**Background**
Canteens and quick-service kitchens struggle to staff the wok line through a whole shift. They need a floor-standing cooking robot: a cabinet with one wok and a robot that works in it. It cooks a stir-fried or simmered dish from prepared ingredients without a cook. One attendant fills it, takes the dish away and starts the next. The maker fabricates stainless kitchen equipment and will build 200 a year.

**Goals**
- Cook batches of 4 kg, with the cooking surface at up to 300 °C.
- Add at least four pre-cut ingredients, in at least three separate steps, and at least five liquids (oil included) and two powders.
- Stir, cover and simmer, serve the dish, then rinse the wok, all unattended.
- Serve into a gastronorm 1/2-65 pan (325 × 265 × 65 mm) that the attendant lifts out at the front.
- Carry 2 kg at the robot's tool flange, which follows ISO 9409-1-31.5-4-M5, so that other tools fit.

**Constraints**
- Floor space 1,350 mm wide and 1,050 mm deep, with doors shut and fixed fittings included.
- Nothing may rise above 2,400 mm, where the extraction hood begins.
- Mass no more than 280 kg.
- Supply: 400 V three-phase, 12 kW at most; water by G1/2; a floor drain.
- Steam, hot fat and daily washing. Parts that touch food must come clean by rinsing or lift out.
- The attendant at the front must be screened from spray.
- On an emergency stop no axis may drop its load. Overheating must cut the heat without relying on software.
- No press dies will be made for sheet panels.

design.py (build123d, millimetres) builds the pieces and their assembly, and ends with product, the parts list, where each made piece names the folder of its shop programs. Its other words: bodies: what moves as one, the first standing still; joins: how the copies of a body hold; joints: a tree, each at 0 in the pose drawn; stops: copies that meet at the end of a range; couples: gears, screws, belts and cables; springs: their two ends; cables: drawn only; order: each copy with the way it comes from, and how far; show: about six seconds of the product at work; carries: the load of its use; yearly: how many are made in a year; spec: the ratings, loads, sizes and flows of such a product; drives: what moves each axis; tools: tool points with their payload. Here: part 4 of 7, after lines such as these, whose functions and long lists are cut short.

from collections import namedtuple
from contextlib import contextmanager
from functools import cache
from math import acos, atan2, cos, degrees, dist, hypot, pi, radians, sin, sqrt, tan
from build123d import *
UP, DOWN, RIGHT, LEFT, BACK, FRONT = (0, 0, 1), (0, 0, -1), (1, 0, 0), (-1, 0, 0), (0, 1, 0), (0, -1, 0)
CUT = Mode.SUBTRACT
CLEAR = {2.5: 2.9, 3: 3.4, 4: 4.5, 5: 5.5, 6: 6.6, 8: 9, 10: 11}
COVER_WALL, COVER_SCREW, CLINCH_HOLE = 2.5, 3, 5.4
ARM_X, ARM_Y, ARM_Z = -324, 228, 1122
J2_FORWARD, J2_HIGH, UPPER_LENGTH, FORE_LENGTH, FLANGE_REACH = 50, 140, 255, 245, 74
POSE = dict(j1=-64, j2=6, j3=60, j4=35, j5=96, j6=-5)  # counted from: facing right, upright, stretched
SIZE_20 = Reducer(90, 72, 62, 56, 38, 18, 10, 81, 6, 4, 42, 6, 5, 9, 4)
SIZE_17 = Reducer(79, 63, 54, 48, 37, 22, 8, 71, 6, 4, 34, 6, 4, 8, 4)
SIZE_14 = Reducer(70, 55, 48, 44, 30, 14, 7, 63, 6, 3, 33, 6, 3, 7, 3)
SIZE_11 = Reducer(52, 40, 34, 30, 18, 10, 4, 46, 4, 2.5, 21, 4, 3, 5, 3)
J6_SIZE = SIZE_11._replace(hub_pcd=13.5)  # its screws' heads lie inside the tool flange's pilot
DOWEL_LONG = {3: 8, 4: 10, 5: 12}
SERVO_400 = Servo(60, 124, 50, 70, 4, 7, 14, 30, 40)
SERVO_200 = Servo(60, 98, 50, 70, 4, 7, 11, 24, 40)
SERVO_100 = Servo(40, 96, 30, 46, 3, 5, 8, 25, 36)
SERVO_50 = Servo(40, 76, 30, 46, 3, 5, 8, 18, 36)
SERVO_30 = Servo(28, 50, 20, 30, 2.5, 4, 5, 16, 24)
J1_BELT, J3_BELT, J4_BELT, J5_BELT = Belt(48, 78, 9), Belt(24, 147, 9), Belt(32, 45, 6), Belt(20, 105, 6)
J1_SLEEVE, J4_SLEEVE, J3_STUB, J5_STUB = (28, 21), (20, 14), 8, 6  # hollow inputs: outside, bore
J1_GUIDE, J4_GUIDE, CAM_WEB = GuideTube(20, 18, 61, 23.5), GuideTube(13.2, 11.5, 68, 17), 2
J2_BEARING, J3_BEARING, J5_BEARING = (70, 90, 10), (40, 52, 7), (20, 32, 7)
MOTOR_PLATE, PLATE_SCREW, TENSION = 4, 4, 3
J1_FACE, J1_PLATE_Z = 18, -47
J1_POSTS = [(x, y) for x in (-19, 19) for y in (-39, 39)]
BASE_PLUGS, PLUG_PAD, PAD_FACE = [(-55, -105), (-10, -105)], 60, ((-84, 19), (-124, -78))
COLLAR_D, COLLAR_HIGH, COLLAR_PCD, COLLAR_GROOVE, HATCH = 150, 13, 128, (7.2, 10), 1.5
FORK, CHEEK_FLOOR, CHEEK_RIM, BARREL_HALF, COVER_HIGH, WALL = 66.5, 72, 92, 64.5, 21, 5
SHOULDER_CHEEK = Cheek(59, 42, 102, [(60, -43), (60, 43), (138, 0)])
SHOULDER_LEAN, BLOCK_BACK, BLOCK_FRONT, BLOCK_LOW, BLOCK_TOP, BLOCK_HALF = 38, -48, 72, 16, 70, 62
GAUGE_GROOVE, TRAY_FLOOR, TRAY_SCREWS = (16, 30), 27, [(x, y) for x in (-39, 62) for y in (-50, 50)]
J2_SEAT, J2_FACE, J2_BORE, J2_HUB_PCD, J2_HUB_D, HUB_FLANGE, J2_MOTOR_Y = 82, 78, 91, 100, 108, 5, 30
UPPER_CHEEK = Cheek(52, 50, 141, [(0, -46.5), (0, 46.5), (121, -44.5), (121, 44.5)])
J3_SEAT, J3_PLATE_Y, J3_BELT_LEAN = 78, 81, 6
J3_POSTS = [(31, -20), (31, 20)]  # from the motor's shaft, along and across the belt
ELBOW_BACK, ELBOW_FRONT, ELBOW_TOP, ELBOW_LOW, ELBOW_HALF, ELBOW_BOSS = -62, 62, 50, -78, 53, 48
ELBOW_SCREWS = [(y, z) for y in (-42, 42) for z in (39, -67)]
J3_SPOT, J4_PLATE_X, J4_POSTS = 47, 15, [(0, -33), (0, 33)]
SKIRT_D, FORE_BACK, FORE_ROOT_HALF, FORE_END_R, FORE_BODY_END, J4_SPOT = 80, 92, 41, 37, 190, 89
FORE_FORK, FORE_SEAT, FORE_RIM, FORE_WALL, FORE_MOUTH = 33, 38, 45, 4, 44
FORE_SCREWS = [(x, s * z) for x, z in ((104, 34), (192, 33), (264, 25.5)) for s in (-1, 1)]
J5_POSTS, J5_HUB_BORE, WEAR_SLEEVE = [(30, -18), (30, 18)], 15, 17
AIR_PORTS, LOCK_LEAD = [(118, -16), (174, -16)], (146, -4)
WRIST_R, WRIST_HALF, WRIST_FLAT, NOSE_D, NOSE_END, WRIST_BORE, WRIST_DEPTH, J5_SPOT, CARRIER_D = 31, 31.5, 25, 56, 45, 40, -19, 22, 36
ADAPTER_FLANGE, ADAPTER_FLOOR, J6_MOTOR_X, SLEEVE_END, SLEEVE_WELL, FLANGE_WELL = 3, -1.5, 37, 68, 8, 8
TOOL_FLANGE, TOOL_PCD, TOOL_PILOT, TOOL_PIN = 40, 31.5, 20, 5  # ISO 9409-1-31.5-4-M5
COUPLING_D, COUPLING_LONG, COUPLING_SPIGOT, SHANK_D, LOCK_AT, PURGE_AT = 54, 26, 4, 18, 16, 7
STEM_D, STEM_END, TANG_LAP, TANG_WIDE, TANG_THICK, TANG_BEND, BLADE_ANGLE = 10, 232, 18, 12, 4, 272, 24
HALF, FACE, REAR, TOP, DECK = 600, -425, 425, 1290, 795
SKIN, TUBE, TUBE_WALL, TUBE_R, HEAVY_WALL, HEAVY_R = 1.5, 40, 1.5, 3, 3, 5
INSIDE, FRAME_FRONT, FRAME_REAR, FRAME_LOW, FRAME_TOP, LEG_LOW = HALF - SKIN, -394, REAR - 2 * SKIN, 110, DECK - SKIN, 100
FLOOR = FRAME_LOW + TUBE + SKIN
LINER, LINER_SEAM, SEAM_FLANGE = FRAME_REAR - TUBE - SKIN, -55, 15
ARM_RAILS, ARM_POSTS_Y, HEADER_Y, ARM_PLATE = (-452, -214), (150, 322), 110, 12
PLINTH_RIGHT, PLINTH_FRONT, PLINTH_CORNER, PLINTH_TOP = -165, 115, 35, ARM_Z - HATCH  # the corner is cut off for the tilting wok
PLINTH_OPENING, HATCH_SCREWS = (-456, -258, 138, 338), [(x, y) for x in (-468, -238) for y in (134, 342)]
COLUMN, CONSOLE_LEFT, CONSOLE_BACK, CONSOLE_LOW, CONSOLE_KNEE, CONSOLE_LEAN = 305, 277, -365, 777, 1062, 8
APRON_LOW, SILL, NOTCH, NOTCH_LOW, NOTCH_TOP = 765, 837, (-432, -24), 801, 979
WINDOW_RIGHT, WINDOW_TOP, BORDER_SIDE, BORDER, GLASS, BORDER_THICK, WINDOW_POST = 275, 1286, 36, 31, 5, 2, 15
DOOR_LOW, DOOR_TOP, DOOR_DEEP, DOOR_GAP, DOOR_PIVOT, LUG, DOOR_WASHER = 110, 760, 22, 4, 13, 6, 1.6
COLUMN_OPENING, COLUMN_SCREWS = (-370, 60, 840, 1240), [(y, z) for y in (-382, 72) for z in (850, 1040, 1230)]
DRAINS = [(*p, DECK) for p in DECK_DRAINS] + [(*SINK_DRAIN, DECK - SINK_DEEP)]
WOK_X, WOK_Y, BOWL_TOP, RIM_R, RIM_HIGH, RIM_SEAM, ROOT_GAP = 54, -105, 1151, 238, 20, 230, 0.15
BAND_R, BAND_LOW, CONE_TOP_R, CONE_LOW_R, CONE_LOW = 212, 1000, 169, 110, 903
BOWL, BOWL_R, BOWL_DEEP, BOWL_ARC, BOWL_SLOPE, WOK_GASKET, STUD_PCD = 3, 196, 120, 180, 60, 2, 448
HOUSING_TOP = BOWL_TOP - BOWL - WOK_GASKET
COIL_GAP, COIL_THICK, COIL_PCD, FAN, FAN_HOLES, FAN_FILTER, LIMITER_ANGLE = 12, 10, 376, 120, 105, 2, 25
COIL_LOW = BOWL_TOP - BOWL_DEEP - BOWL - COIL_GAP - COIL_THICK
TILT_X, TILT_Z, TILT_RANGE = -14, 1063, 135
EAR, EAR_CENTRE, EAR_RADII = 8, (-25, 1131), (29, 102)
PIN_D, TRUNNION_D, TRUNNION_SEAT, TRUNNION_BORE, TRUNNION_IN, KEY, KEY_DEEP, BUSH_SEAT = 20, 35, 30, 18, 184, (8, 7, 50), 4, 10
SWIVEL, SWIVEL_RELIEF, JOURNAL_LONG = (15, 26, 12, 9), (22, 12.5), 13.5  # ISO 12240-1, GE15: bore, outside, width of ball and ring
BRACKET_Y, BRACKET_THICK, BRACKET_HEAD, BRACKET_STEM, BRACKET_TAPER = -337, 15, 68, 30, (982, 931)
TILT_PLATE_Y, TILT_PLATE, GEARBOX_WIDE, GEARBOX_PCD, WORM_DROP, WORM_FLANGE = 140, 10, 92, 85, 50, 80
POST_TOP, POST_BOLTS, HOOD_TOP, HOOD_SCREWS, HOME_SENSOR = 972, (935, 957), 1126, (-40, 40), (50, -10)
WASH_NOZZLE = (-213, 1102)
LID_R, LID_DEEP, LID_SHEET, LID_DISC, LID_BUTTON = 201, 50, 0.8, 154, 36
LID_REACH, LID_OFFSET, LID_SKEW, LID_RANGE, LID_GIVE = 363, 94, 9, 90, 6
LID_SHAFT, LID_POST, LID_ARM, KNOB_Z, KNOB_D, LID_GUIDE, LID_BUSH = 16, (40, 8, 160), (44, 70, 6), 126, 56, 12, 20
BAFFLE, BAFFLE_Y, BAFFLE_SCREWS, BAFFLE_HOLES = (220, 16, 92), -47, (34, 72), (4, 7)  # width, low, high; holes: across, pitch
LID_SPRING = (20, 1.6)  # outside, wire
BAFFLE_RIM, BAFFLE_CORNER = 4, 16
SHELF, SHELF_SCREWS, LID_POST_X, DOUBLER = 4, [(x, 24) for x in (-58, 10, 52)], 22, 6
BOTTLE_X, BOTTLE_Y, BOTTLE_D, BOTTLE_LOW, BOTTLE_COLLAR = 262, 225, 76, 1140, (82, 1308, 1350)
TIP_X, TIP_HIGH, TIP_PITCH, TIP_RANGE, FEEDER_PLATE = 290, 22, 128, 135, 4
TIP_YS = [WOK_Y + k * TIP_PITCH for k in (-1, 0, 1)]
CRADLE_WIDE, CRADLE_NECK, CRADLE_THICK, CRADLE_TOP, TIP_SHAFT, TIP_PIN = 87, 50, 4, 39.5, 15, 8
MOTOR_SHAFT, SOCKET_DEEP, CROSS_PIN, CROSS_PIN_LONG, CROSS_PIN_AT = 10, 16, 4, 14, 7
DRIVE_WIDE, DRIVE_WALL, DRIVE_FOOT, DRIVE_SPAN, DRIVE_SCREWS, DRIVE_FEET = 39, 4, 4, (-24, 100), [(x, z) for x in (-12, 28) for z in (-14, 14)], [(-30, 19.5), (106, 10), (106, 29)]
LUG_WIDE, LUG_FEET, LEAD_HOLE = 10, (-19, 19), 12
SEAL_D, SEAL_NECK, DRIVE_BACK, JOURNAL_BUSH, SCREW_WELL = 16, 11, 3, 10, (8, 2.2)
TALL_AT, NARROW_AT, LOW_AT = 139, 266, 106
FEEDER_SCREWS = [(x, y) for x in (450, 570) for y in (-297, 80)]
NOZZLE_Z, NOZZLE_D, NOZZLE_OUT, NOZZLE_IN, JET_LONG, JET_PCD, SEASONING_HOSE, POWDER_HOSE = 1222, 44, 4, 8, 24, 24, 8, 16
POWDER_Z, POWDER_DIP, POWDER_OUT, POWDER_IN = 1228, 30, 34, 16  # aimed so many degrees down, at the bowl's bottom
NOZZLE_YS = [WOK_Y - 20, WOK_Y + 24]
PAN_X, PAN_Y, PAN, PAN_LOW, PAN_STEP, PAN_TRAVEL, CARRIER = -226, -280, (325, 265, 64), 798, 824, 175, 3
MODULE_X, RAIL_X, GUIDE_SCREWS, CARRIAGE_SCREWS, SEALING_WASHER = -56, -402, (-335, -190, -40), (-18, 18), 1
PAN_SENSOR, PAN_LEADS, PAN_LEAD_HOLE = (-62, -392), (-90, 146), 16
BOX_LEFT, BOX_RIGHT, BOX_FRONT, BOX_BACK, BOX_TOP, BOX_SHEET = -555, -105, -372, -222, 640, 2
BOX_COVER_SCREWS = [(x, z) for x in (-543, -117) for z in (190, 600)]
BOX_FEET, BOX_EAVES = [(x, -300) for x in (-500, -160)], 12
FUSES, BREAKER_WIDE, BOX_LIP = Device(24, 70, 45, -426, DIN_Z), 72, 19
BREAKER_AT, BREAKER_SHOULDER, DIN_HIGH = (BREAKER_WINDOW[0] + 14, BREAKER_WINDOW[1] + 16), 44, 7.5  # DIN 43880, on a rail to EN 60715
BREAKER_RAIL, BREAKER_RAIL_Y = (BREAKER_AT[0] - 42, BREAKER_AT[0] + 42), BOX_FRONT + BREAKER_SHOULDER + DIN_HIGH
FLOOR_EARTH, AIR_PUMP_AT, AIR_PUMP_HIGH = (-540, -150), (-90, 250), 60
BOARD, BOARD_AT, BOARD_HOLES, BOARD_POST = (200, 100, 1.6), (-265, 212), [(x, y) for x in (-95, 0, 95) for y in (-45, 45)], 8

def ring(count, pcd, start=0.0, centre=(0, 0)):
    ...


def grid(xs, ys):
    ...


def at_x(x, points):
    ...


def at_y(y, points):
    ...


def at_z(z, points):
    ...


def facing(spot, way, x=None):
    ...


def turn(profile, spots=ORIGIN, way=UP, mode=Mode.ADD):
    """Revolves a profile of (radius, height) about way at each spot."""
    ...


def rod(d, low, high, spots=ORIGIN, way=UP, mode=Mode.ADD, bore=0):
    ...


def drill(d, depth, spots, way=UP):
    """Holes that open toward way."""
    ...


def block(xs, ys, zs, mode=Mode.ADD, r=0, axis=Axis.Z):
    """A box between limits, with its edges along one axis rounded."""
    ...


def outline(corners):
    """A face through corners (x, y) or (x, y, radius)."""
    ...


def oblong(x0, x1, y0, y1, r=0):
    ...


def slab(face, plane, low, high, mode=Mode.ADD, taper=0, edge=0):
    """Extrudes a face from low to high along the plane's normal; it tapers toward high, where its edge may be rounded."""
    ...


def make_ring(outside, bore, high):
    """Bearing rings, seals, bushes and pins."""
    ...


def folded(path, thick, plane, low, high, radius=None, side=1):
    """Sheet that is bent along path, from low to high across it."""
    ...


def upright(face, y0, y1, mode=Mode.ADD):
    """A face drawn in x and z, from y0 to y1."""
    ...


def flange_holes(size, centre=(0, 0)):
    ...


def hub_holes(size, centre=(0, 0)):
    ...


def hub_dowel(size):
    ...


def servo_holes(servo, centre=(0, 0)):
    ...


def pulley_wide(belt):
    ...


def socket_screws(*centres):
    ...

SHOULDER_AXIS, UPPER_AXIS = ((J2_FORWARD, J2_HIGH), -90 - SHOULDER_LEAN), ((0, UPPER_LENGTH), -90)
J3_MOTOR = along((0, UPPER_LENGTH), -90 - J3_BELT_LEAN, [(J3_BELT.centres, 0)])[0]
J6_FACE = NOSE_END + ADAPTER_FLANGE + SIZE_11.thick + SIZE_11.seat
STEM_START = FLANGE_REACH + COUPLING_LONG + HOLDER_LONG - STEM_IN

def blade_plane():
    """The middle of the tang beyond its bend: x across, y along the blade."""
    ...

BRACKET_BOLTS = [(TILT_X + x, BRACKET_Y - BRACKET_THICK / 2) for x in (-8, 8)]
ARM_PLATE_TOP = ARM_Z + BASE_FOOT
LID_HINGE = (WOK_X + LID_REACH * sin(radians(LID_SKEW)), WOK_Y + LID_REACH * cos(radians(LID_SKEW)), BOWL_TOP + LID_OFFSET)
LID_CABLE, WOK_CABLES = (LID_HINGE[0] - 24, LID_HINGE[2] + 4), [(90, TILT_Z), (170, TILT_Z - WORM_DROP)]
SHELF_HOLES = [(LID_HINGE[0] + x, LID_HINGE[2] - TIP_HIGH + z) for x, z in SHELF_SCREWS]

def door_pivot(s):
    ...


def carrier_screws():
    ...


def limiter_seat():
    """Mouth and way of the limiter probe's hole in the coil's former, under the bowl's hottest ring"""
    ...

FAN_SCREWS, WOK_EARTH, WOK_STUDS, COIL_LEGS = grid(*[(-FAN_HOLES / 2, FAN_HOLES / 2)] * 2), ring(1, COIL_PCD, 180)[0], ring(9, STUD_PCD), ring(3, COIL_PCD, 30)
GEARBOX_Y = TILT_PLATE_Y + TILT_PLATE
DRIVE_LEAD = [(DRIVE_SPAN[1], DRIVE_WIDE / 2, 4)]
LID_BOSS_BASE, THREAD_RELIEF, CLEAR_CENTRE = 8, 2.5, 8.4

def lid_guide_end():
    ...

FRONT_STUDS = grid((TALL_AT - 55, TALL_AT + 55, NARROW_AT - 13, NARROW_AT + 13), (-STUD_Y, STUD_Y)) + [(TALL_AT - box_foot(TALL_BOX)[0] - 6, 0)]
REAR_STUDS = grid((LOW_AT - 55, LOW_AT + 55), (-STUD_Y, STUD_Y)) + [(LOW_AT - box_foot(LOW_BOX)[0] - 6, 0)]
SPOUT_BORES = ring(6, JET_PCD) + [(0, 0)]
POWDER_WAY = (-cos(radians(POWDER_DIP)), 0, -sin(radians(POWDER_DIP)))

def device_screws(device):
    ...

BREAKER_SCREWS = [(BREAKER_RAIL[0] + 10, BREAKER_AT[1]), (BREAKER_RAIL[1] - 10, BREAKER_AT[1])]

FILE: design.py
def make_box_bottom():
    with BuildPart() as bottom:
        slab(oblong(BOX_LEFT, BOX_RIGHT, BOX_FRONT, BOX_BACK, 2 * BOX_SHEET), Plane.XY, 0, BOX_SHEET)
        drill(CLINCH_HOLE, BOX_SHEET, at_z(BOX_SHEET, BOX_FEET))
    return bottom.part


def make_box_top():
    """A roof without holes: its eaves stand over the cable entries, and its lip keeps drips off the cover."""
    front = BOX_FRONT - BOX_EAVES
    with BuildPart() as roof:
        folded([(front, BOX_EAVES), (front, 0), (BOX_BACK + BOX_EAVES, 0)], BOX_SHEET, Plane.YZ, BOX_LEFT, BOX_RIGHT + BOX_EAVES)
    return roof.part


def make_breaker_bracket():
    """Welded across the box's corner; it brings the breaker's rail forward to the cover's window."""
    x, z = BREAKER_RAIL[1] + 2 * BOX_SHEET, BREAKER_AT[1]
    with BuildPart() as bracket:
        folded([(BOX_LEFT + BOX_SHEET, BREAKER_RAIL_Y), (x, BREAKER_RAIL_Y), (x, BOX_BACK - BOX_SHEET)], BOX_SHEET, Plane.XY, z - 20, z + 20)
        drill(CLINCH_HOLE, BOX_SHEET, at_y(BREAKER_RAIL_Y, BREAKER_SCREWS), FRONT)
    return bracket.part


@cache
def make_grommet(hole, sheet):
    r = hole / 2
    with BuildPart() as grommet:
        turn([(r - 3, 2), (r + 2, 2), (r + 2, 0), (r, 0), (r, -sheet), (r + 0.8, -sheet), (r - 0.5, -sheet - 3), (r - 3, -sheet - 3)])
    return grommet.part


@cache
def make_earth_lug():
    with BuildPart() as lug:
        rod(9, 0, 0.8, bore=4.3)
        block((-2, 2), (3, 9), (0, 0.8))
        rod(5, 7, 15, [(0, 0, 2.5)], BACK)
    return lug.part


def make_box_cover():
    x, z = BREAKER_AT
    with BuildPart() as cover:
        upright(oblong(BOX_LEFT + 2, BOX_RIGHT - 2, FLOOR + 3, BOX_TOP, 4), BOX_FRONT - SKIN, BOX_FRONT)
        upright(oblong(x - BREAKER_WIDE / 2 - 0.5, x + BREAKER_WIDE / 2 + 0.5, z - 23, z + 23, 0.5), BOX_FRONT - SKIN, BOX_FRONT, CUT)
        with BuildSketch(Plane.XZ.offset(-BOX_FRONT)):
            with Locations((-300, FLOOR + 45), (-300, BOX_TOP - 45)):  # the drives' heat leaves here
                with GridLocations(80, 9, 4, 6):
                    SlotOverall(70, 4)
        extrude(amount=SKIN, mode=CUT)
        drill(CLEAR[4], SKIN, at_y(BOX_FRONT, BOX_COVER_SCREWS), BACK)
    return cover.part


def din_foot(half, level):
    """The groove and hooks by which a device clips onto a rail whose back lies at that level."""
    block((-half, half), (-17.5, 17.5), (level + DIN_HIGH - 1, level + DIN_HIGH), CUT)
    block((-half, half), (-16.9, 16.9), (level, level + DIN_HIGH), CUT)


def make_breaker():
    """Four modules of DIN 43880; z = 0 is its shoulder, behind the cover."""
    half = BREAKER_WIDE / 2
    with BuildPart() as breaker:
        block((-half, half), (-42, 42), (-BREAKER_SHOULDER - 3.5, 0))
        block((-half, half), (-22.5, 22.5), (0, 10))
        block((3 - half, half - 3), (0, 8), (10, 20))
        din_foot(half, -BREAKER_SHOULDER - DIN_HIGH)
    return breaker.part


@cache
def make_wall_device(device):
    """A drive with lugs above and below, and two rows of sockets; z = 0 lies on the box's back."""
    x, y = device.wide / 2, device.high / 2
    with BuildPart() as unit:
        block((-x, x), (-y, y), (0, device.deep - 12), r=2)
        block((-x, x), (-y - 14, y + 14), (0, 3), r=2)
        for k in range(round(device.wide / 40)):
            for row in (20, -40):
                block((14 - x + 39 * k, 36 - x + 39 * k), (row, row + 34), (device.deep - 12, device.deep))
        drill(CLEAR[4], 3, [(u - device.x, v - device.z, 3) for u, v in device_screws(device)])
    return unit.part


def make_din_rail(span):
    """EN 60715, 35 x 7.5."""
    half = (span[1] - span[0]) / 2
    with BuildPart() as rail:
        slab(outline([(-13.5, 0), (13.5, 0), (13.5, 6.5), (17.5, 6.5), (17.5, 7.5), (12.5, 7.5), (12.5, 1), (-12.5, 1), (-12.5, 7.5), (-17.5, 7.5), (-17.5, 6.5), (-13.5, 6.5)]), Plane.YZ, -half, half)
        drill(CLEAR[4], 1, [(s * (half - 10), 0, 1) for s in (-1, 1)])
    return rail.part


@cache
def make_din_device(device):
    x, y = device.wide / 2, device.high / 2
    with BuildPart() as unit:
        block((-x, x), (-y, y), (4, device.deep * 0.75))
        block((-x, x), (-0.6 * y, 0.6 * y), (device.deep * 0.75, device.deep))
        din_foot(x, 0)
    return unit.part


def make_io_board():
    x, y, thick = BOARD[0] / 2, BOARD[1] / 2, BOARD[2]
    with BuildPart() as board:
        block((-x, x), (-y, y), (0, thick))
        drill(3.2, thick, at_z(thick, BOARD_HOLES))
    return board.part


@cache
def make_baffle_spacer():
    length = LID_SHAFT / 2 - BAFFLE_Y
    with BuildPart() as spacer:
        with BuildSketch():
            RegularPolygon(3.5, 6, major_radius=False)
        extrude(amount=length)
        rod(4, -7, 0)
        drill(4, 8, [(0, 0, length)])
    return spacer.part


def make_lid_spring():
    outer, wire = LID_SPRING
    return make_ring(outer, outer - 2 * wire, lid_guide_end() - LID_BUSH - LID_BOSS_BASE)


# ======== Putting it together: where each copy stands, on which body, and in which order

places, bodies, joins, order = {}, {"cabinet": []}, [], []
benches = [order]
WORLD = Location()


def spot(frame, point=(0, 0, 0)):
    return [round(v, 3) for v in (frame * Pos(*point)).position]


def heading(frame, way=UP):
    return [round(v, 6) for v in (frame * Pos(*way)).position - frame.position]


def stand(name, body, *frames):
    have = places.setdefault(name, [])
    copies = [f"{name}-{len(have) + k + 1}" for k in range(len(frames))]
    have += frames
    bodies.setdefault(body, []).extend(copies)
    return copies


def put(copies, way=None, travel=None, **how):
    benches[-1].append({"put": copies, **({"from": list(way), "travel": travel} if way else {}), **how})


def fit(name, body, frames, way=None, travel=150, join=None, to=(), **how):
    """Sets copies in their places in one step, and joins each to what is listed."""
    copies = stand(name, body, *(frames if isinstance(frames, list) else [frames]))
    put(copies, way, travel, **how)
    joins.extend([copy, other, join] for copy in copies for other in to)
    return copies[0] if len(copies) == 1 else copies


def screws(name, body, frame, points, way=UP, travel=40, **how):
    return fit(name, body, [frame * facing(p, way) for p in points], None if "path" in how else heading(frame, way), travel, **how)


@contextmanager
def aside(name, way=None, travel=None, **how):
    """A group that is built on the bench and then put in as one."""
    benches.append([])
    yield
    steps = benches.pop()
    benches[-1].append({"group": name, "steps": steps})
    put(["@" + name], way, travel, **how)


# ---- The welded body


def weld(name, frames, way, to, travel=900):
    return fit(name, "cabinet", frames, way, travel, "weld", to)


def clinch(points, way, sheet, body="cabinet", frame=WORLD):
    screws("Clinch nut", body, frame, points, way, 20, join="press", to=[sheet])


def earth_point(body, frame):
    for k, name in enumerate(("Earth washer", "Earth lug", "Button screw M4x6")):
        screws(name, body, frame, [(0, 0, 0.8 * k)])


def build_frame():
    x, ys = INSIDE - TUBE / 2, (FRAME_FRONT + TUBE / 2, FRAME_REAR - TUBE / 2)
    corners = grid((-x, x), ys)
    legs = fit("Leg", "cabinet", [Pos(*p, LEG_LOW) for p in corners])
    for z, inner in ((FRAME_LOW + TUBE / 2, [0]), (FRAME_TOP - TUBE / 2, ARM_RAILS[:1])):
        rails = [weld("Front rail" if z > FLOOR and not k else "Long rail", facing((TUBE / 2 - x, y, z), RIGHT), UP, legs[k::2]) for k, y in enumerate(ys)]
        sides = [weld("Cross rail", facing((u, ys[0] + TUBE / 2, z), BACK), UP, legs[2 * k : 2 * k + 2]) for k, u in enumerate((-x, x))]
        middle = [weld("Cross rail", facing((u, ys[0] + TUBE / 2, z), BACK), UP, rails) for u in inner]
        if z < FLOOR:
            with aside("floor", UP, 900):
                fit("Floor", "cabinet", WORLD)
                clinch(at_z(FLOOR - SKIN, [FLOOR_EARTH]), DOWN, "Floor-1")
            joins.extend(["Floor-1", under, "weld"] for under in rails + sides)
            weld("Pump panel", WORLD, UP, ["Floor-1"])
    rail = weld("Wok rail", facing((TILT_X, ys[0] + TUBE / 2, z), BACK), UP, rails)
    header = weld("Header rail", facing((ARM_RAILS[0] + TUBE / 2, HEADER_Y, z), RIGHT), UP, [*middle, rail])
    stub = weld("Stub rail", facing((ARM_RAILS[1], HEADER_Y + TUBE / 2, z), BACK), UP, [header, rails[1]])
    posts = [weld("Arm post", Pos(u, y, FRAME_TOP), UP, [under]) for u, under in zip(ARM_RAILS, (*middle, stub)) for y in ARM_POSTS_Y]
    weld("Wok post", Pos(TILT_X, GEARBOX_Y + TUBE / 2, FRAME_TOP), UP, [rail])
    weld("Lid post", Pos(LID_POST_X, ys[1], FRAME_TOP), UP, rails[1:])
    for k, s in enumerate((-1, 1)):
        for level in (DOOR_LOW - DOOR_WASHER - LUG / 2, DOOR_TOP + DOOR_WASHER + LUG / 2):
            weld("Hinge lug", Pos(*door_pivot(s), level) * Rot(0, 180 * k, 0), FRONT, [legs[2 * k]], 100)
    with aside("deck", UP, 900):
        fit("Deck", "cabinet", WORLD)
        weld("Sink", Pos(*DRAINS[2]), DOWN, ["Deck-1"], 100)
        for p, over in zip(DRAINS, ("Deck-1", "Deck-1", "Sink-1")):
            weld("Drain cup", Pos(*p) * Pos(0, 0, -SKIN), DOWN, [over], 100)
    joins.extend(["Deck-1", under, "weld"] for under in (rails[0], *sides))
    weld("Arm plate", Pos(ARM_X, ARM_Y, ARM_PLATE_TOP), UP, posts)
    with aside("liner", UP, 900):
        fit("Liner", "cabinet", WORLD)
        weld("Lid doubler", WORLD, BACK, ["Liner-1"], 20)
        weld("Left liner", WORLD, LEFT, ["Liner-1"], 20)
    joins.extend(["Liner-1", other, "weld"] for other in ("Deck-1", "Lid post-1"))
    joins.extend([["Lid doubler-1", "Lid post-1", "weld"], ["Left liner-1", "Deck-1", "weld"]])
    weld("Plinth wall", WORLD, UP, ["Deck-1", "Left liner-1"])
    with aside("plinth top", UP, 400):
        fit("Plinth top", "cabinet", WORLD)
        clinch(at_z(PLINTH_TOP - SKIN, HATCH_SCREWS), DOWN, "Plinth top-1")
    joins.extend(["Plinth top-1", other, "weld"] for other in ("Plinth wall-1", "Left liner-1"))
    weld("Ledge", WORLD, UP, ["Deck-1", "Liner-1", "Wok post-1"])
    weld("Column wall", WORLD, UP, ["Deck-1", "Liner-1"])
    weld("Liquid spout", facing((COLUMN, NOZZLE_YS[0], NOZZLE_Z), LEFT), LEFT, ["Column wall-1"], 100)
    weld("Powder spout", facing((COLUMN + SKIN / 2, NOZZLE_YS[1], POWDER_Z), POWDER_WAY, BACK) * Pos(0, 0, -POWDER_IN), POWDER_WAY, ["Column wall-1"], 100)
    weld("Left side", WORLD, LEFT, [*legs[:2], "Deck-1", "Left liner-1"], 200)
    with aside("right side", RIGHT, 200):
        fit("Right side", "cabinet", WORLD, join="weld", to=[*legs[2:], "Deck-1"])
        clinch(at_x(INSIDE, COLUMN_SCREWS), LEFT, "Right side-1")
    weld("Apron", WORLD, FRONT, ["Deck-1", "Left side-1"], 100)
    weld("Console", WORLD, FRONT, ["Column wall-1", "Right side-1"], 100)
    with aside("column top", UP, 100):
        fit("Column top", "cabinet", WORLD)
        clinch(at_z(TOP - SKIN, FEEDER_SCREWS), DOWN, "Column top-1")
    joins.extend(["Column top-1", other, "weld"] for other in ("Column wall-1", "Right side-1", "Console-1"))
    y = FACE + BORDER_THICK + GLASS + WINDOW_POST / 2
    posts = weld("Window post", [Pos(u, y, SILL) for u in (WINDOW_POST / 2 - INSIDE, CONSOLE_LEFT - WINDOW_POST / 2)], FRONT, ["Apron-1"], 100)
    weld("Top rail", Pos(-HALF, FACE, WINDOW_TOP), UP, posts, 100)
    weld("Collar stay", Pos(COLUMN - 2, BOTTLE_Y, 0), LEFT, ["Column wall-1"], 60)
    weld("Bottle collar", Pos(BOTTLE_X, BOTTLE_Y, BOTTLE_COLLAR[1]), UP, ["Collar stay-1"], 100)
    for leg, p in zip(legs, corners):
        fit("Foot", "cabinet", Pos(*p, 0), DOWN, 60, "press", [leg])
    screws("Grommet", "cabinet", WORLD, at_y(LINER, WOK_CABLES), FRONT, join="snap", to=["Liner-1"])
    screws("Deck gland", "cabinet", WORLD, at_z(FRAME_TOP, [PAN_LEADS]), DOWN, path=[[0, 0, -120], [0, -700, 0]])
    screws("Deck gland nut", "cabinet", WORLD, at_z(DECK, [PAN_LEADS]))


# ---- The arm

BASE = Pos(ARM_X, ARM_Y, ARM_Z)
SHOULDER = BASE * Rot(0, 0, POSE["j1"])
UPPER = SHOULDER * Pos(J2_FORWARD, 0, J2_HIGH) * Rot(0, POSE["j2"], 0)
ELBOW = UPPER * Pos(0, 0, UPPER_LENGTH) * Rot(0, POSE["j3"] - 90, 0)
FORE = ELBOW * Rot(POSE["j4"], 0, 0)
WRIST = FORE * Pos(FORE_LENGTH, 0, 0) * Rot(0, POSE["j5"], 0)
TOOL = WRIST * Rot(POSE["j6"], 0, 0) * facing((FLANGE_REACH, 0, 0), RIGHT)
J4_FACE = ELBOW_FRONT + SIZE_14.seat + SIZE_14.thick
J3_WAY = (sin(radians(J3_BELT_LEAN)), 0, cos(radians(J3_BELT_LEAN)))
# Each joint's reducer: the face of its output, seen from the link that holds its case and from the link that it turns.
REDUCERS = {
    "J1": (BASE * Pos(0, 0, J1_FACE), SHOULDER * Pos(0, 0, J1_FACE)),
    "J2": (UPPER * facing((0, J2_FACE, 0), BACK), SHOULDER * facing((J2_FORWARD, J2_FACE, J2_HIGH), BACK)),
    "J3": (UPPER * facing((0, J3_SEAT - SIZE_17.seat, UPPER_LENGTH), FRONT), ELBOW * facing((0, J3_SEAT - SIZE_17.seat, 0), FRONT)),
    "J4": (ELBOW * facing((J4_FACE, 0, 0), RIGHT), FORE * facing((J4_FACE, 0, 0), RIGHT)),
    "J5": (FORE * facing((FORE_LENGTH, FORE_SEAT - SIZE_11.seat, 0), FRONT), WRIST * facing((0, FORE_SEAT - SIZE_11.seat, 0), FRONT)),
    "J6": (WRIST * facing((J6_FACE, 0, 0), RIGHT), TOOL * Pos(0, 0, J6_FACE - FLANGE_REACH) * Rot(0, 0, 45)),
}
# Each servo's flange; x points along its belt.
MOTORS = {
    "J1": BASE * Pos(-J1_BELT.centres, 0, J1_PLATE_Z),
    "J2": UPPER * facing((0, J2_MOTOR_Y, 0), BACK),
    "J3": UPPER * facing((J3_MOTOR[0], J3_PLATE_Y, J3_MOTOR[1]), BACK, J3_WAY),
    "J4": ELBOW * facing((J4_PLATE_X - MOTOR_PLATE, 0, -J4_BELT.centres), RIGHT, UP),
    "J5": FORE * facing((FORE_LENGTH - J5_BELT.centres, FORE_SEAT, 0), BACK),
    "J6": WRIST * facing((J6_MOTOR_X, 0, 0), RIGHT),
    "tilt": facing((TILT_X + WORM_FLANGE, GEARBOX_Y + GEARBOX_WIDE / 2, TILT_Z - WORM_DROP), LEFT),
}
PULLEY_AT = {"J1": 11, "J3": 13, "J4": 9, "J5": 9}  # from the servo's flange
SIZES = {"J1": SIZE_20, "J2": SIZE_20, "J3": SIZE_17, "J4": SIZE_14, "J5": SIZE_11, "J6": J6_SIZE}
# How far the servo's shaft reaches into a wave generator that sits on it, and the depth of the thread in its end.
CAM_SOCKET = {"J2": J2_MOTOR_Y + SERVO_200.shaft_length - J2_FACE + SIZE_20.length, "J6": J6_MOTOR_X + SERVO_30.shaft_length - J6_FACE + SIZE_11.length}
END_THREAD = {"J2": 12, "J6": 7}


def servo(j, body, way=None, travel=None):
    put(stand(f"{j} servo".capitalize(), body, MOTORS[j]) + stand(f"{j} rotor".capitalize(), f"{j} rotor", MOTORS[j]), way, travel)


def reducer(j, fixed, moving, cam):
    case, output = REDUCERS[j]
    put(stand(f"{j} circular spline", fixed, case) + stand(f"{j} flexspline", moving, output) + stand(f"{j} wave generator", cam, case))
    dowel(SIZES[j].hub_screw, moving, output, hub_dowel(SIZES[j])[0], UP, f"{j} flexspline-1")


def dowel(d, body, frame, point, way, holder):
    """Pressed into the holder to half its length."""
    fit(f"Dowel {d}x{DOWEL_LONG[d]}", body, frame * Pos(*point, -DOWEL_LONG[d] / 2), heading(frame, way), 30, "press", [holder])


def cam_screw(j, name):
    screws(name, f"{j} rotor", REDUCERS[j][0], [(0, 0, CAM_SOCKET[j] + CAM_WEB - SIZES[j].length)], UP, 60)


def pulley(name, body, frame, belt, shaft, way):
    fit(name, body, frame, way, 30)
    screws("Pulley set screw", body, frame, [(shaft / 2 - 0.5 + 4, 0, pulley_wide(belt) / 2)], RIGHT, 25)


def belt_reducer(j, fixed, moving, belt, shaft, way, hollow=False):
    """The reducer with the pulley on its input and, if it is hollow, the loom's guide tube."""
    case = REDUCERS[j][0]
    level = [(case.inverse() * MOTORS[j] * Pos(0, 0, PULLEY_AT[j] + z)).position.Z for z in (0, pulley_wide(belt))]
    with aside(f"{j} reducer", way, 110):
        reducer(j, fixed, moving, f"{j} input")
        pulley(f"{j} input pulley", f"{j} input", case * Pos(0, 0, min(level)), belt, shaft, heading(case, DOWN))
        if hollow:
            fit(f"{j} guide tube", moving, REDUCERS[j][1], heading(case), 80, "press", [f"{j} flexspline-1"])


def belt_motor(j, body, size, belt, posts, side):
    """The servo on its plate, put in and screwed from that side of the plate; then the belt."""
    frame = MOTORS[j]
    with aside(f"{j} motor", heading(frame, side), 160):
        servo(j, body)
        fit(f"{j} motor plate", body, frame, heading(frame), 40)
        screws("Servo screw M4" if size.screw == 4 else "Servo screw M3", body, frame, at_z(-size.flange, servo_holes(size)), DOWN, size.length + 10)
        pulley(f"{j} motor pulley", f"{j} rotor", frame * Pos(0, 0, PULLEY_AT[j]), belt, size.shaft, heading(frame))
    screws("Motor plate screw", body, frame, at_z(MOTOR_PLATE * (side == UP), posts), side, 120)
    fit(f"{j} belt", body, frame * Pos(0, 0, PULLEY_AT[j]), in_place="wound")  # laid over the pulleys while the plate is slid in


def case_screws(j, name, body, size, side, travel=60):
    screws(name, body, REDUCERS[j][0], at_z(-size.seat - size.thick * (side == DOWN), flange_holes(size)), side, travel)


def output_screws(j, name, body, size, grip, travel):
    screws(name, body, REDUCERS[j][1], at_z(grip, hub_holes(size)), UP, travel)


def support(j, fixed, moving, housing, hub, bearing, depth, holes, thick, screw):
    """The idle side of a fork: the bearing, then the hollow stub axle that the cables pass."""
    frame = hub * Pos(0, 0, -depth - bearing[2])
    put(stand(f"{j} bearing outer ring", moving, frame) + stand(f"{j} bearing inner ring", fixed, frame), heading(hub), 60)
    joins.append([f"{j} bearing outer ring-1", housing, "press"])
    fit(f"{j} support hub", fixed, hub, heading(hub), 60)
    screws(screw, fixed, hub, at_z(thick, holes))


def covers(name, body, frames, holes, travel=40):
    for frame in frames:
        fit(name, body, frame, heading(frame), travel)
        screws("Cover screw", body, frame, at_z(4, holes))


def cheek_covers(name, body, frame, axis, shape):
    (x, z), angle = axis
    covers(name, body, [frame * facing((x, s * CHEEK_RIM, z), (0, s, 0), (cos(radians(angle)), 0, sin(radians(angle)))) for s in (-1, 1)], shape.screws)

def build_arm():
    fit("Base", "cabinet", BASE)
    belt_reducer("J1", "cabinet", "shoulder", J1_BELT, J1_SLEEVE[0], UP, hollow=True)
    case_screws("J1", "Screw M4x16", "cabinet", SIZE_20, UP)
    belt_motor("J1", "cabinet", SERVO_200, J1_BELT, J1_POSTS, DOWN)
    screws("Arm socket", "cabinet", BASE, at_y(PLUG_PAD, BASE_PLUGS), BACK)
    screws("Screw M3x8", "cabinet", BASE, at_y(PLUG_PAD + 2, socket_screws(*BASE_PLUGS)), BACK, 60)
    with aside("hatch", UP, 60):
        fit("Collar", "cabinet", BASE)
        fit("Collar seal", "cabinet", BASE * Pos(0, 0, sum(COLLAR_GROOVE) / 2), in_place="opened")  # folded into its groove
        fit("Hatch", "cabinet", BASE, DOWN, 20)
        screws("Button screw M4x6", "cabinet", BASE, at_z(-HATCH, ring(4, COLLAR_PCD, 45)), DOWN)
    fit("Shoulder", "shoulder", SHOULDER, UP, 60)
    output_screws("J1", "Screw M5x16", "shoulder", SIZE_20, TRAY_FLOOR - 1 - J1_FACE, 200)
    fit("Tray lid", "shoulder", SHOULDER * Pos(0, 0, BLOCK_TOP), UP, 160)
    screws("Tray screw", "shoulder", SHOULDER, at_z(BLOCK_TOP + 2, TRAY_SCREWS), UP, 150)

    left, right = heading(UPPER, BACK), heading(UPPER, FRONT)
    fit("Upper arm", "upper arm", UPPER, heading(UPPER), 160)
    servo("J2", "upper arm", right, 170)
    screws("Servo screw M4", "upper arm", MOTORS["J2"], at_z(-SERVO_200.flange, servo_holes(SERVO_200)), DOWN, 140)
    with aside("J2 reducer", left, 70):
        reducer("J2", "upper arm", "shoulder", "J2 rotor")
    cam_screw("J2", "Screw M4x12")
    case_screws("J2", "Screw M4x16", "upper arm", SIZE_20, UP)
    hub = SHOULDER * facing((J2_FORWARD, J2_SEAT, J2_HIGH), BACK)
    fit("J2 output hub", "shoulder", hub, left, 40)
    screws("Screw M4x12", "shoulder", hub, at_z(HUB_FLANGE, ring(6, J2_HUB_PCD)))
    output_screws("J2", "Screw M5x16", "shoulder", SIZE_20, J2_SEAT + HUB_FLANGE - J2_FACE, 40)
    support("J2", "shoulder", "upper arm", "Upper arm-1", SHOULDER * facing((J2_FORWARD, -J2_SEAT, J2_HIGH), FRONT), J2_BEARING, J2_SEAT - BARREL_HALF, ring(6, J2_HUB_PCD), HUB_FLANGE, "Screw M4x12")
    cheek_covers("Shoulder cover", "shoulder", SHOULDER, SHOULDER_AXIS, SHOULDER_CHEEK)

    fit("Elbow", "elbow", ELBOW, heading(UPPER), 180)
    belt_reducer("J3", "upper arm", "elbow", J3_BELT, J3_STUB, left)
    case_screws("J3", "Screw M4x16", "upper arm", SIZE_17, DOWN)
    output_screws("J3", "Screw M4x16", "elbow", SIZE_17, J3_SEAT - SIZE_17.seat - J3_SPOT, 170)
    support("J3", "upper arm", "elbow", "Elbow-1", UPPER * facing((0, -J3_SEAT, UPPER_LENGTH), FRONT), J3_BEARING, J3_SEAT - BARREL_HALF, flange_holes(SIZE_17), HUB_FLANGE, "Screw M4x12")
    belt_motor("J3", "upper arm", SERVO_100, J3_BELT, J3_POSTS, UP)
    cheek_covers("Upper arm cover", "upper arm", UPPER, UPPER_AXIS, UPPER_CHEEK)

    ahead = heading(FORE, RIGHT)
    belt_reducer("J4", "elbow", "forearm", J4_BELT, J4_SLEEVE[0], ahead, hollow=True)
    case_screws("J4", "Screw M3x12", "elbow", SIZE_14, UP)
    belt_motor("J4", "elbow", SERVO_50, J4_BELT, J4_POSTS, DOWN)
    covers("Elbow cover", "elbow", [ELBOW * facing((ELBOW_BACK, 0, 0), LEFT, FRONT)], ELBOW_SCREWS, 15)
    fit("Forearm", "forearm", FORE, ahead, 60)
    output_screws("J4", "Screw M3x12", "forearm", SIZE_14, J4_SPOT - J4_FACE, 220)
    fit("Mouth plug", "forearm", FORE * facing((FORE_BODY_END, 0, 0), RIGHT), ahead, 120, "snap", ["Forearm-1"])
    screws("Air fitting", "forearm", FORE, at_z(FORE_ROOT_HALF - 2, AIR_PORTS))  # the rear one is spare

    left, right, out = heading(FORE, BACK), heading(FORE, FRONT), heading(TOOL)
    with aside("wrist", ahead, 120):
        fit("Wrist", "wrist", WRIST)
        fit("Bearing carrier", "wrist", WRIST * facing((0, -WRIST_FLAT, 0), FRONT), right, 20, "press", ["Wrist-1"])
    belt_reducer("J5", "forearm", "wrist", J5_BELT, J5_STUB, left)
    case_screws("J5", "Screw M2.5x8", "forearm", SIZE_11, DOWN)
    output_screws("J5", "Screw M3x10", "wrist", SIZE_11, FORE_SEAT - SIZE_11.seat - J5_SPOT, 90)
    support("J5", "forearm", "wrist", "Bearing carrier-1", FORE * facing((FORE_LENGTH, -FORE_SEAT, 0), FRONT), J5_BEARING, FORE_SEAT - WRIST_HALF, flange_holes(SIZE_11), SIZE_11.thick, "Screw M2.5x8")
    screws("Wear sleeve", "forearm", FORE, [(FORE_LENGTH, WEAR_SLEEVE - FORE_SEAT - SIZE_11.thick, 0)], FRONT, join="press", to=["J5 support hub-1"])
    belt_motor("J5", "forearm", SERVO_50, J5_BELT, J5_POSTS, UP)
    covers("Forearm cover", "forearm", [FORE * facing((0, s * FORE_RIM, 0), (0, s, 0)) for s in (-1, 1)], FORE_SCREWS)

    with aside("J6 drive", out, 90):
        fit("J6 adapter", "wrist", WRIST * facing((NOSE_END, 0, 0), RIGHT))
        servo("J6", "wrist", heading(TOOL, DOWN), 40)
        screws("Screw M2.5x8", "wrist", MOTORS["J6"], at_z(-SERVO_30.flange, servo_holes(SERVO_30)), DOWN, 60)
        with aside("J6 reducer", out, 30):
            reducer("J6", "wrist", "tool", "J6 rotor")
        cam_screw("J6", "Screw M2.5x8")
    sleeve = REDUCERS["J6"][0] * Pos(0, 0, -SIZE_11.seat)
    fit("Nose sleeve", "wrist", sleeve, out, 40)
    screws("Screw M2.5x20", "wrist", sleeve, at_z(SLEEVE_END - J6_FACE + SIZE_11.seat - SLEEVE_WELL, flange_holes(SIZE_11)))
    fit("Tool flange", "tool", REDUCERS["J6"][1], out, 30)
    output_screws("J6", "Screw M3x8", "tool", J6_SIZE, FLANGE_REACH - J6_FACE - FLANGE_WELL, 30)
    with aside("coupling", out, 30):
        fit("Coupling", "tool", TOOL)
        dowel(TOOL_PIN, "tool", TOOL, ring(1, TOOL_PCD, 180)[0], DOWN, "Coupling-1")
    screws("Screw M5x25", "tool", TOOL, at_z(COUPLING_LONG - 6, ring(4, TOOL_PCD, 45)))
    fit("Air fitting", "tool", TOOL * facing((0, COUPLING_D / 2 - 2, PURGE_AT), BACK, DOWN), heading(TOOL, BACK), 30)


TANG = TOOL * Pos(0, 0, STEM_END - TANG_LAP - FLANGE_REACH)
BLADE = TANG * blade_plane().location


def build_spatula():
    with aside("spatula", heading(TOOL), 40):
        fit("Stem", "tool", TOOL * Pos(0, 0, STEM_START - FLANGE_REACH))
        fit("Holder", "tool", TOOL * Pos(0, 0, COUPLING_LONG), heading(TOOL, DOWN), 40, "weld", ["Stem-1"])
        with aside("blade", heading(TOOL), 40):
            fit("Tang", "tool", TANG, join="weld", to=["Stem-1"])
            fit("Blade", "tool", BLADE, heading(BLADE, BACK), 120, "overmould", ["Tang-1"])
    screws("Tool lock", "tool", TOOL, [(COUPLING_D / 2 - 2, 0, LOCK_AT)], RIGHT)


# ---- Wok, lid and tippers

WOK, TILT = Pos(WOK_X, WOK_Y, 0), Pos(TILT_X, 0, TILT_Z)
WOK_LUG = WOK * Pos(*WOK_EARTH, BAND_LOW + SKIN) * Rot(0, 0, -30)
LID = Pos(*LID_HINGE) * Rot(0, 0, -LID_SKEW)
TIPPERS = [Pos(TIP_X, y, TOP - TIP_HIGH) for y in TIP_YS]
HANGING = Rot(180, 0, 0)


def build_wok():
    plate, gearbox = TILT * Pos(0, TILT_PLATE_Y, 0), TILT * Pos(0, GEARBOX_Y, 0)
    with aside("wok", path=[[0, 0, 30], [-40, -20, 0], [0, 0, 640]]):
        fit("Wok housing", "wok", WOK)
        clinch(at_z(BAND_LOW, [WOK_EARTH]), DOWN, "Wok housing-1", "wok", WOK)
        for end, s, way in (("Front", -1, FRONT), ("Rear", 1, BACK)):
            fit(f"{end} ear", "wok", TILT * Pos(0, WOK_Y + s * (BAND_R + EAR / 2), 0), way, 60, "weld", ["Wok housing-1"])
            fit(f"{end} trunnion", "wok", TILT * facing((0, WOK_Y + s * TRUNNION_IN, 0), way, UP), way, 80, "weld", [f"{end} ear-1", "Wok housing-1"])
        earth_point("wok", WOK_LUG)
        fit("Fan", "wok", WOK * Pos(0, 0, CONE_LOW + SKIN), UP, 300)
        fit("Fan filter", "wok", WOK * Pos(0, 0, CONE_LOW), DOWN, 30)
        screws("Button screw M4x10", "wok", WOK, at_z(CONE_LOW - FAN_FILTER, FAN_SCREWS), DOWN)
        with aside("coil", UP, 200):
            fit("Coil", "wok", WOK)
            fit("Thermistor", "wok", WOK * Pos(0, 0, COIL_LOW), DOWN, 60)
            mouth, way = limiter_seat()
            fit("Limiter probe", "wok", WOK * facing(mouth[0], way) * HANGING, way, 60)
        screws("Screw M5x10", "wok", WOK, at_z(BAND_LOW, COIL_LEGS), DOWN, 120)
        fit("Insulation", "wok", WOK, UP, 200)
        fit("Wok gasket", "wok", WOK * Pos(0, 0, HOUSING_TOP), UP, 30)
        with aside("bowl", UP, 160):
            fit("Bowl", "wok", WOK)
            fit("Rim ring", "wok", WOK, UP, 40, "weld", ["Bowl-1"])
            screws("Weld stud", "wok", WOK, at_z(BOWL_TOP - BOWL, WOK_STUDS), DOWN, join="weld", to=["Bowl-1"])
        screws("Nut M5", "wok", WOK, at_z(HOUSING_TOP - SKIN, WOK_STUDS), DOWN, 260)
        fit("Key", "wok", gearbox * facing((0, GEARBOX_WIDE / 2, TRUNNION_SEAT / 2 - KEY_DEEP), UP, BACK), UP, 20)
        with aside("tilt drive", BACK, 160):
            fit("Tilt plate", "cabinet", plate)
            fit("Trunnion seal", "cabinet", plate * facing((0, 0, 0), BACK), FRONT, 20, "press", ["Tilt plate-1"])
            screws("Home switch", "cabinet", plate, at_y(0, [HOME_SENSOR]), FRONT)
            put(stand("Gearbox case", "cabinet", gearbox) + stand("Gearbox wheel", "wok", gearbox) + stand("Gearbox worm", "tilt rotor", MOTORS["tilt"]), BACK, 40)
            screws("Screw M8x20", "cabinet", plate, at_y(0, ring(4, GEARBOX_PCD, 45)), FRONT)
            servo("tilt", "cabinet", RIGHT, 60)
            screws("Screw M4x16", "cabinet", MOTORS["tilt"], at_z(-SERVO_400.flange, servo_holes(SERVO_400)), DOWN, 140)
        screws("Trunnion nut", "wok", gearbox, [(0, GEARBOX_WIDE, 0)], BACK)
    screws("Screw M8x12", "cabinet", WORLD, [(TILT_X, GEARBOX_Y + HEAVY_WALL, z) for z in POST_BOLTS], BACK, path=[[0, 120, 0], [0, 0, 500]])
    with aside("wok bracket", path=[[0, -16, 0], [0, 0, 520]]):
        fit("Wok bracket", "cabinet", TILT * Pos(0, BRACKET_Y, 0))
        fit("Trunnion bush", "cabinet", TILT * facing((0, BRACKET_Y - BUSH_SEAT + SWIVEL[3] / 2, 0), FRONT), BACK, 20, "press", ["Wok bracket-1"])
    screws("Screw M6x16", "cabinet", WORLD, at_z(FRAME_TOP - HEAVY_WALL, BRACKET_BOLTS), DOWN, 70)
    fit("Tilt hood", "cabinet", WORLD, UP, 400)
    screws("Button screw M4x8", "cabinet", WORLD, [(TILT_X + x, TILT_PLATE_Y + TILT_PLATE / 2, HOOD_TOP) for x in HOOD_SCREWS])


def small_drive(body, frame, back, *way):
    """A gearmotor in its housing, whose back takes the next cradle's bush, or a plug."""
    with aside(f"{body} drive", *way):
        housing = fit("Drive housing", "cabinet", frame)
        screws(back, "cabinet", frame, [(0, DRIVE_WIDE - DRIVE_BACK, 0)], BACK, join="press", to=[housing])
        screws("Drive grommet", "cabinet", frame, DRIVE_LEAD, RIGHT, join="snap", to=[housing])
        put(stand("Gearmotor", "cabinet", frame) + stand("Gearmotor shaft", body, frame), heading(frame, DOWN), 60)
        screws("Button screw M4x8", "cabinet", frame, at_y(SCREW_WELL[1], DRIVE_SCREWS), FRONT)
        screws("Drive seal", "cabinet", frame, [(0, DRIVE_WALL, 0)], FRONT, join="press", to=[housing])
    screws("Screw M4x8", "cabinet", frame, at_z(DRIVE_FOOT - TIP_HIGH, DRIVE_FEET), UP, 60)


def cross_pin(body, frame, shaft, way):
    screws("Spring pin", body, frame, [(0, -1 - CROSS_PIN_AT, -way[2] * CROSS_PIN_LONG / 2)], way, 30, join="press", to=[shaft])


def pivot_lug(frame):
    fit("Pivot lug", "cabinet", frame, heading(frame, FRONT), 20)
    screws("Screw M4x8", "cabinet", frame, at_z(DRIVE_FOOT - TIP_HIGH, grid(LUG_FEET, [-LUG_WIDE / 2])), UP, 60)


def build_lid():
    half, y = LID_POST[0] / 2 + 4, LID_SHAFT / 2
    drive, dish = LID * Pos(-half, 0, 0) * Rot(0, 0, 90), LID * facing((0, -LID_OFFSET, LID_REACH), BACK)
    ahead, behind = heading(LID, FRONT), heading(LID, BACK)
    fit("Lid shelf", "cabinet", Pos(*LID_HINGE) * Pos(0, 0, -TIP_HIGH), UP, 120)
    screws("Button screw M4x10", "cabinet", WORLD, at_y(LINER - SHELF, SHELF_HOLES), FRONT)
    screws("Lead grommet", "cabinet", WORLD, at_y(LINER - SHELF, [LID_CABLE]), FRONT, join="snap", to=["Lid shelf-1"])
    small_drive("lid arm", drive, "Blanking plug", UP, 120)
    with aside("lid post", heading(LID, RIGHT), 30):
        fit("Lid shaft", "lid arm", drive * facing((0, -1, 0), FRONT, UP))
        fit("Lid post bar", "lid arm", LID, behind, 30, "weld", ["Lid shaft-1"])
        fit("Lid dowel", "lid arm", LID * facing((0, y + LID_POST[1], KNOB_Z + 20), FRONT), ahead, 30, "press", ["Lid post bar-1"])
    cross_pin("lid arm", drive, "Lid shaft-1", UP)
    pivot_lug(LID * Pos(half, 0, 0) * Rot(0, 0, 90))
    screws("Baffle spacer", "lid arm", LID, [(0, y, z) for z in BAFFLE_SCREWS], FRONT)
    with aside("baffle", ahead, 30):
        fit("Baffle", "lid arm", LID)
        fit("Baffle rim", "lid arm", LID * Pos(0, BAFFLE_Y - 1 - BAFFLE_RIM / 2, 0), ahead, 30, "weld", ["Baffle-1"])
    screws("Button screw M4x6", "lid arm", LID, [(0, BAFFLE_Y - 1, z) for z in BAFFLE_SCREWS], FRONT)
    with aside("lid", ahead, 60):
        fit("Lid", "lid", dish)
        fit("Lid boss", "lid", dish * Pos(0, 0, LID_DEEP), behind, 30)
        fit("Lid disc", "lid", dish * Pos(0, 0, LID_DEEP - LID_SHEET - SKIN), ahead, 70)
        screws("Lid button", "lid", dish, [(0, 0, LID_DEEP - LID_SHEET - SKIN)], DOWN, 80)
        fit("Lid spring", "lid", dish * Pos(0, 0, LID_DEEP + LID_BOSS_BASE), behind, 60)
        with aside("lid arm", behind, 40):
            fit("Lid arm", "lid arm", LID)
            fit("Lid bush", "lid arm", dish * Pos(0, 0, LID_OFFSET + y - LID_BUSH), ahead, 30, "press", ["Lid arm-1"])
        screws("Lid washer", "lid", dish, [(0, 0, LID_OFFSET + y)])
        screws("Screw M6x10", "lid", dish, [(0, 0, LID_OFFSET + y + 1.6)])
    screws("Lid knob", "lid arm", LID, [(0, y - LID_ARM[2], KNOB_Z)], FRONT)


def build_feeder():
    side = CRADLE_WIDE / 2 + 1
    with aside("feeder", UP, 100):
        fit("Feeder plate", "cabinet", WORLD)
        for k, frame in enumerate(TIPPERS):
            body, drive = f"cradle {k + 1}", frame * HANGING * Pos(0, side, 0)
            small_drive(body, drive, "Journal bush" if k else "Blanking plug", BACK, 20)
            with aside(body, path=[[0, 16, 0], [-380, 0, 0]]):
                plate = fit("Rear cradle" if k else "Front cradle", body, frame)
                shaft = fit("Cradle shaft", body, drive * facing((0, -1, 0), FRONT, UP), LEFT, 30, "weld", [plate])
                screws("Cradle stud", body, frame, at_z(CRADLE_TOP, REAR_STUDS if k else FRONT_STUDS), join="weld", to=[plate])
            cross_pin(body, drive, shaft, DOWN)
        pivot_lug(TIPPERS[2] * HANGING * Pos(0, -side, 0))
    screws("Button screw M4x8", "cabinet", WORLD, at_z(TOP + FEEDER_PLATE, FEEDER_SCREWS))
    for name, k, x, under in (("Low box", 1, LOW_AT, "Rear cradle-1"), ("Low box", 2, LOW_AT, "Rear cradle-2"), ("Tall box", 0, TALL_AT, "Front cradle-1"), ("Narrow box", 0, NARROW_AT, "Front cradle-1")):
        fit(name, f"cradle {k + 1}", TIPPERS[k] * Pos(x, 0, CRADLE_TOP), RIGHT, 320, "rests", [under])


# ---- Serving pan, supplies, controls and doors


def build_deck():
    for name, x in (("Pan drive", MODULE_X), ("Pan rail", RAIL_X)):
        put(stand(name, "cabinet", Pos(x, 0, DECK)) + stand(name + " carriage", "pan carrier", Pos(x, PAN_Y, DECK)), UP, 600)
        for fastener, z in (("Sealing washer", FRAME_TOP), ("Button screw M5x8", FRAME_TOP - SEALING_WASHER)):
            screws(fastener, "cabinet", WORLD, at_z(z, grid([x], GUIDE_SCREWS)), DOWN, path=[[0, 0, -100], [0, -500, 0]])
    carrier = Pos(PAN_X, PAN_Y, PAN_STEP)
    with aside("pan carrier", path=[[0, 0, 60], [0, 100, 0], [0, 0, 520]]):
        fit("Pan carrier", "pan carrier", carrier)
        fit("Pan sensor", "pan carrier", Pos(*PAN_SENSOR, PAN_STEP), UP, 30)
        screws("Button screw M4x8", "pan carrier", WORLD, [(*PAN_SENSOR, PAN_STEP - CARRIER)], DOWN)
    screws("Screw M5x10", "pan carrier", carrier, at_z(0, carrier_screws()))
    for k, p in enumerate(DRAINS):
        with aside(f"strainer {k + 1}", UP, 600):
            plate = fit("Strainer", "cabinet", Pos(*p), join="rests", to=[f"Drain cup-{k + 1}"])
            fit("Strainer handle", "cabinet", Pos(*p), UP, 30, "weld", [plate])
    screws("Wash nozzle", "cabinet", WORLD, at_y(PLINTH_FRONT, [WASH_NOZZLE]), FRONT)
    screws("Wash nozzle nut", "cabinet", WORLD, at_y(PLINTH_FRONT + SKIN, [WASH_NOZZLE]), BACK, path=[[0, 100, 0], [-100, 0, 0], [0, 0, 300]])
    for bore in SPOUT_BORES:
        screws("Seasoning jet" if any(bore) else "Water jet", "cabinet", places["Liquid spout"][0], at_z(NOZZLE_OUT, [bore]), path=[[-150, 0, 0], [0, 0, 150]])


def on_back(device):
    return facing((device.x, BOX_BACK - BOX_SHEET, device.z), FRONT)
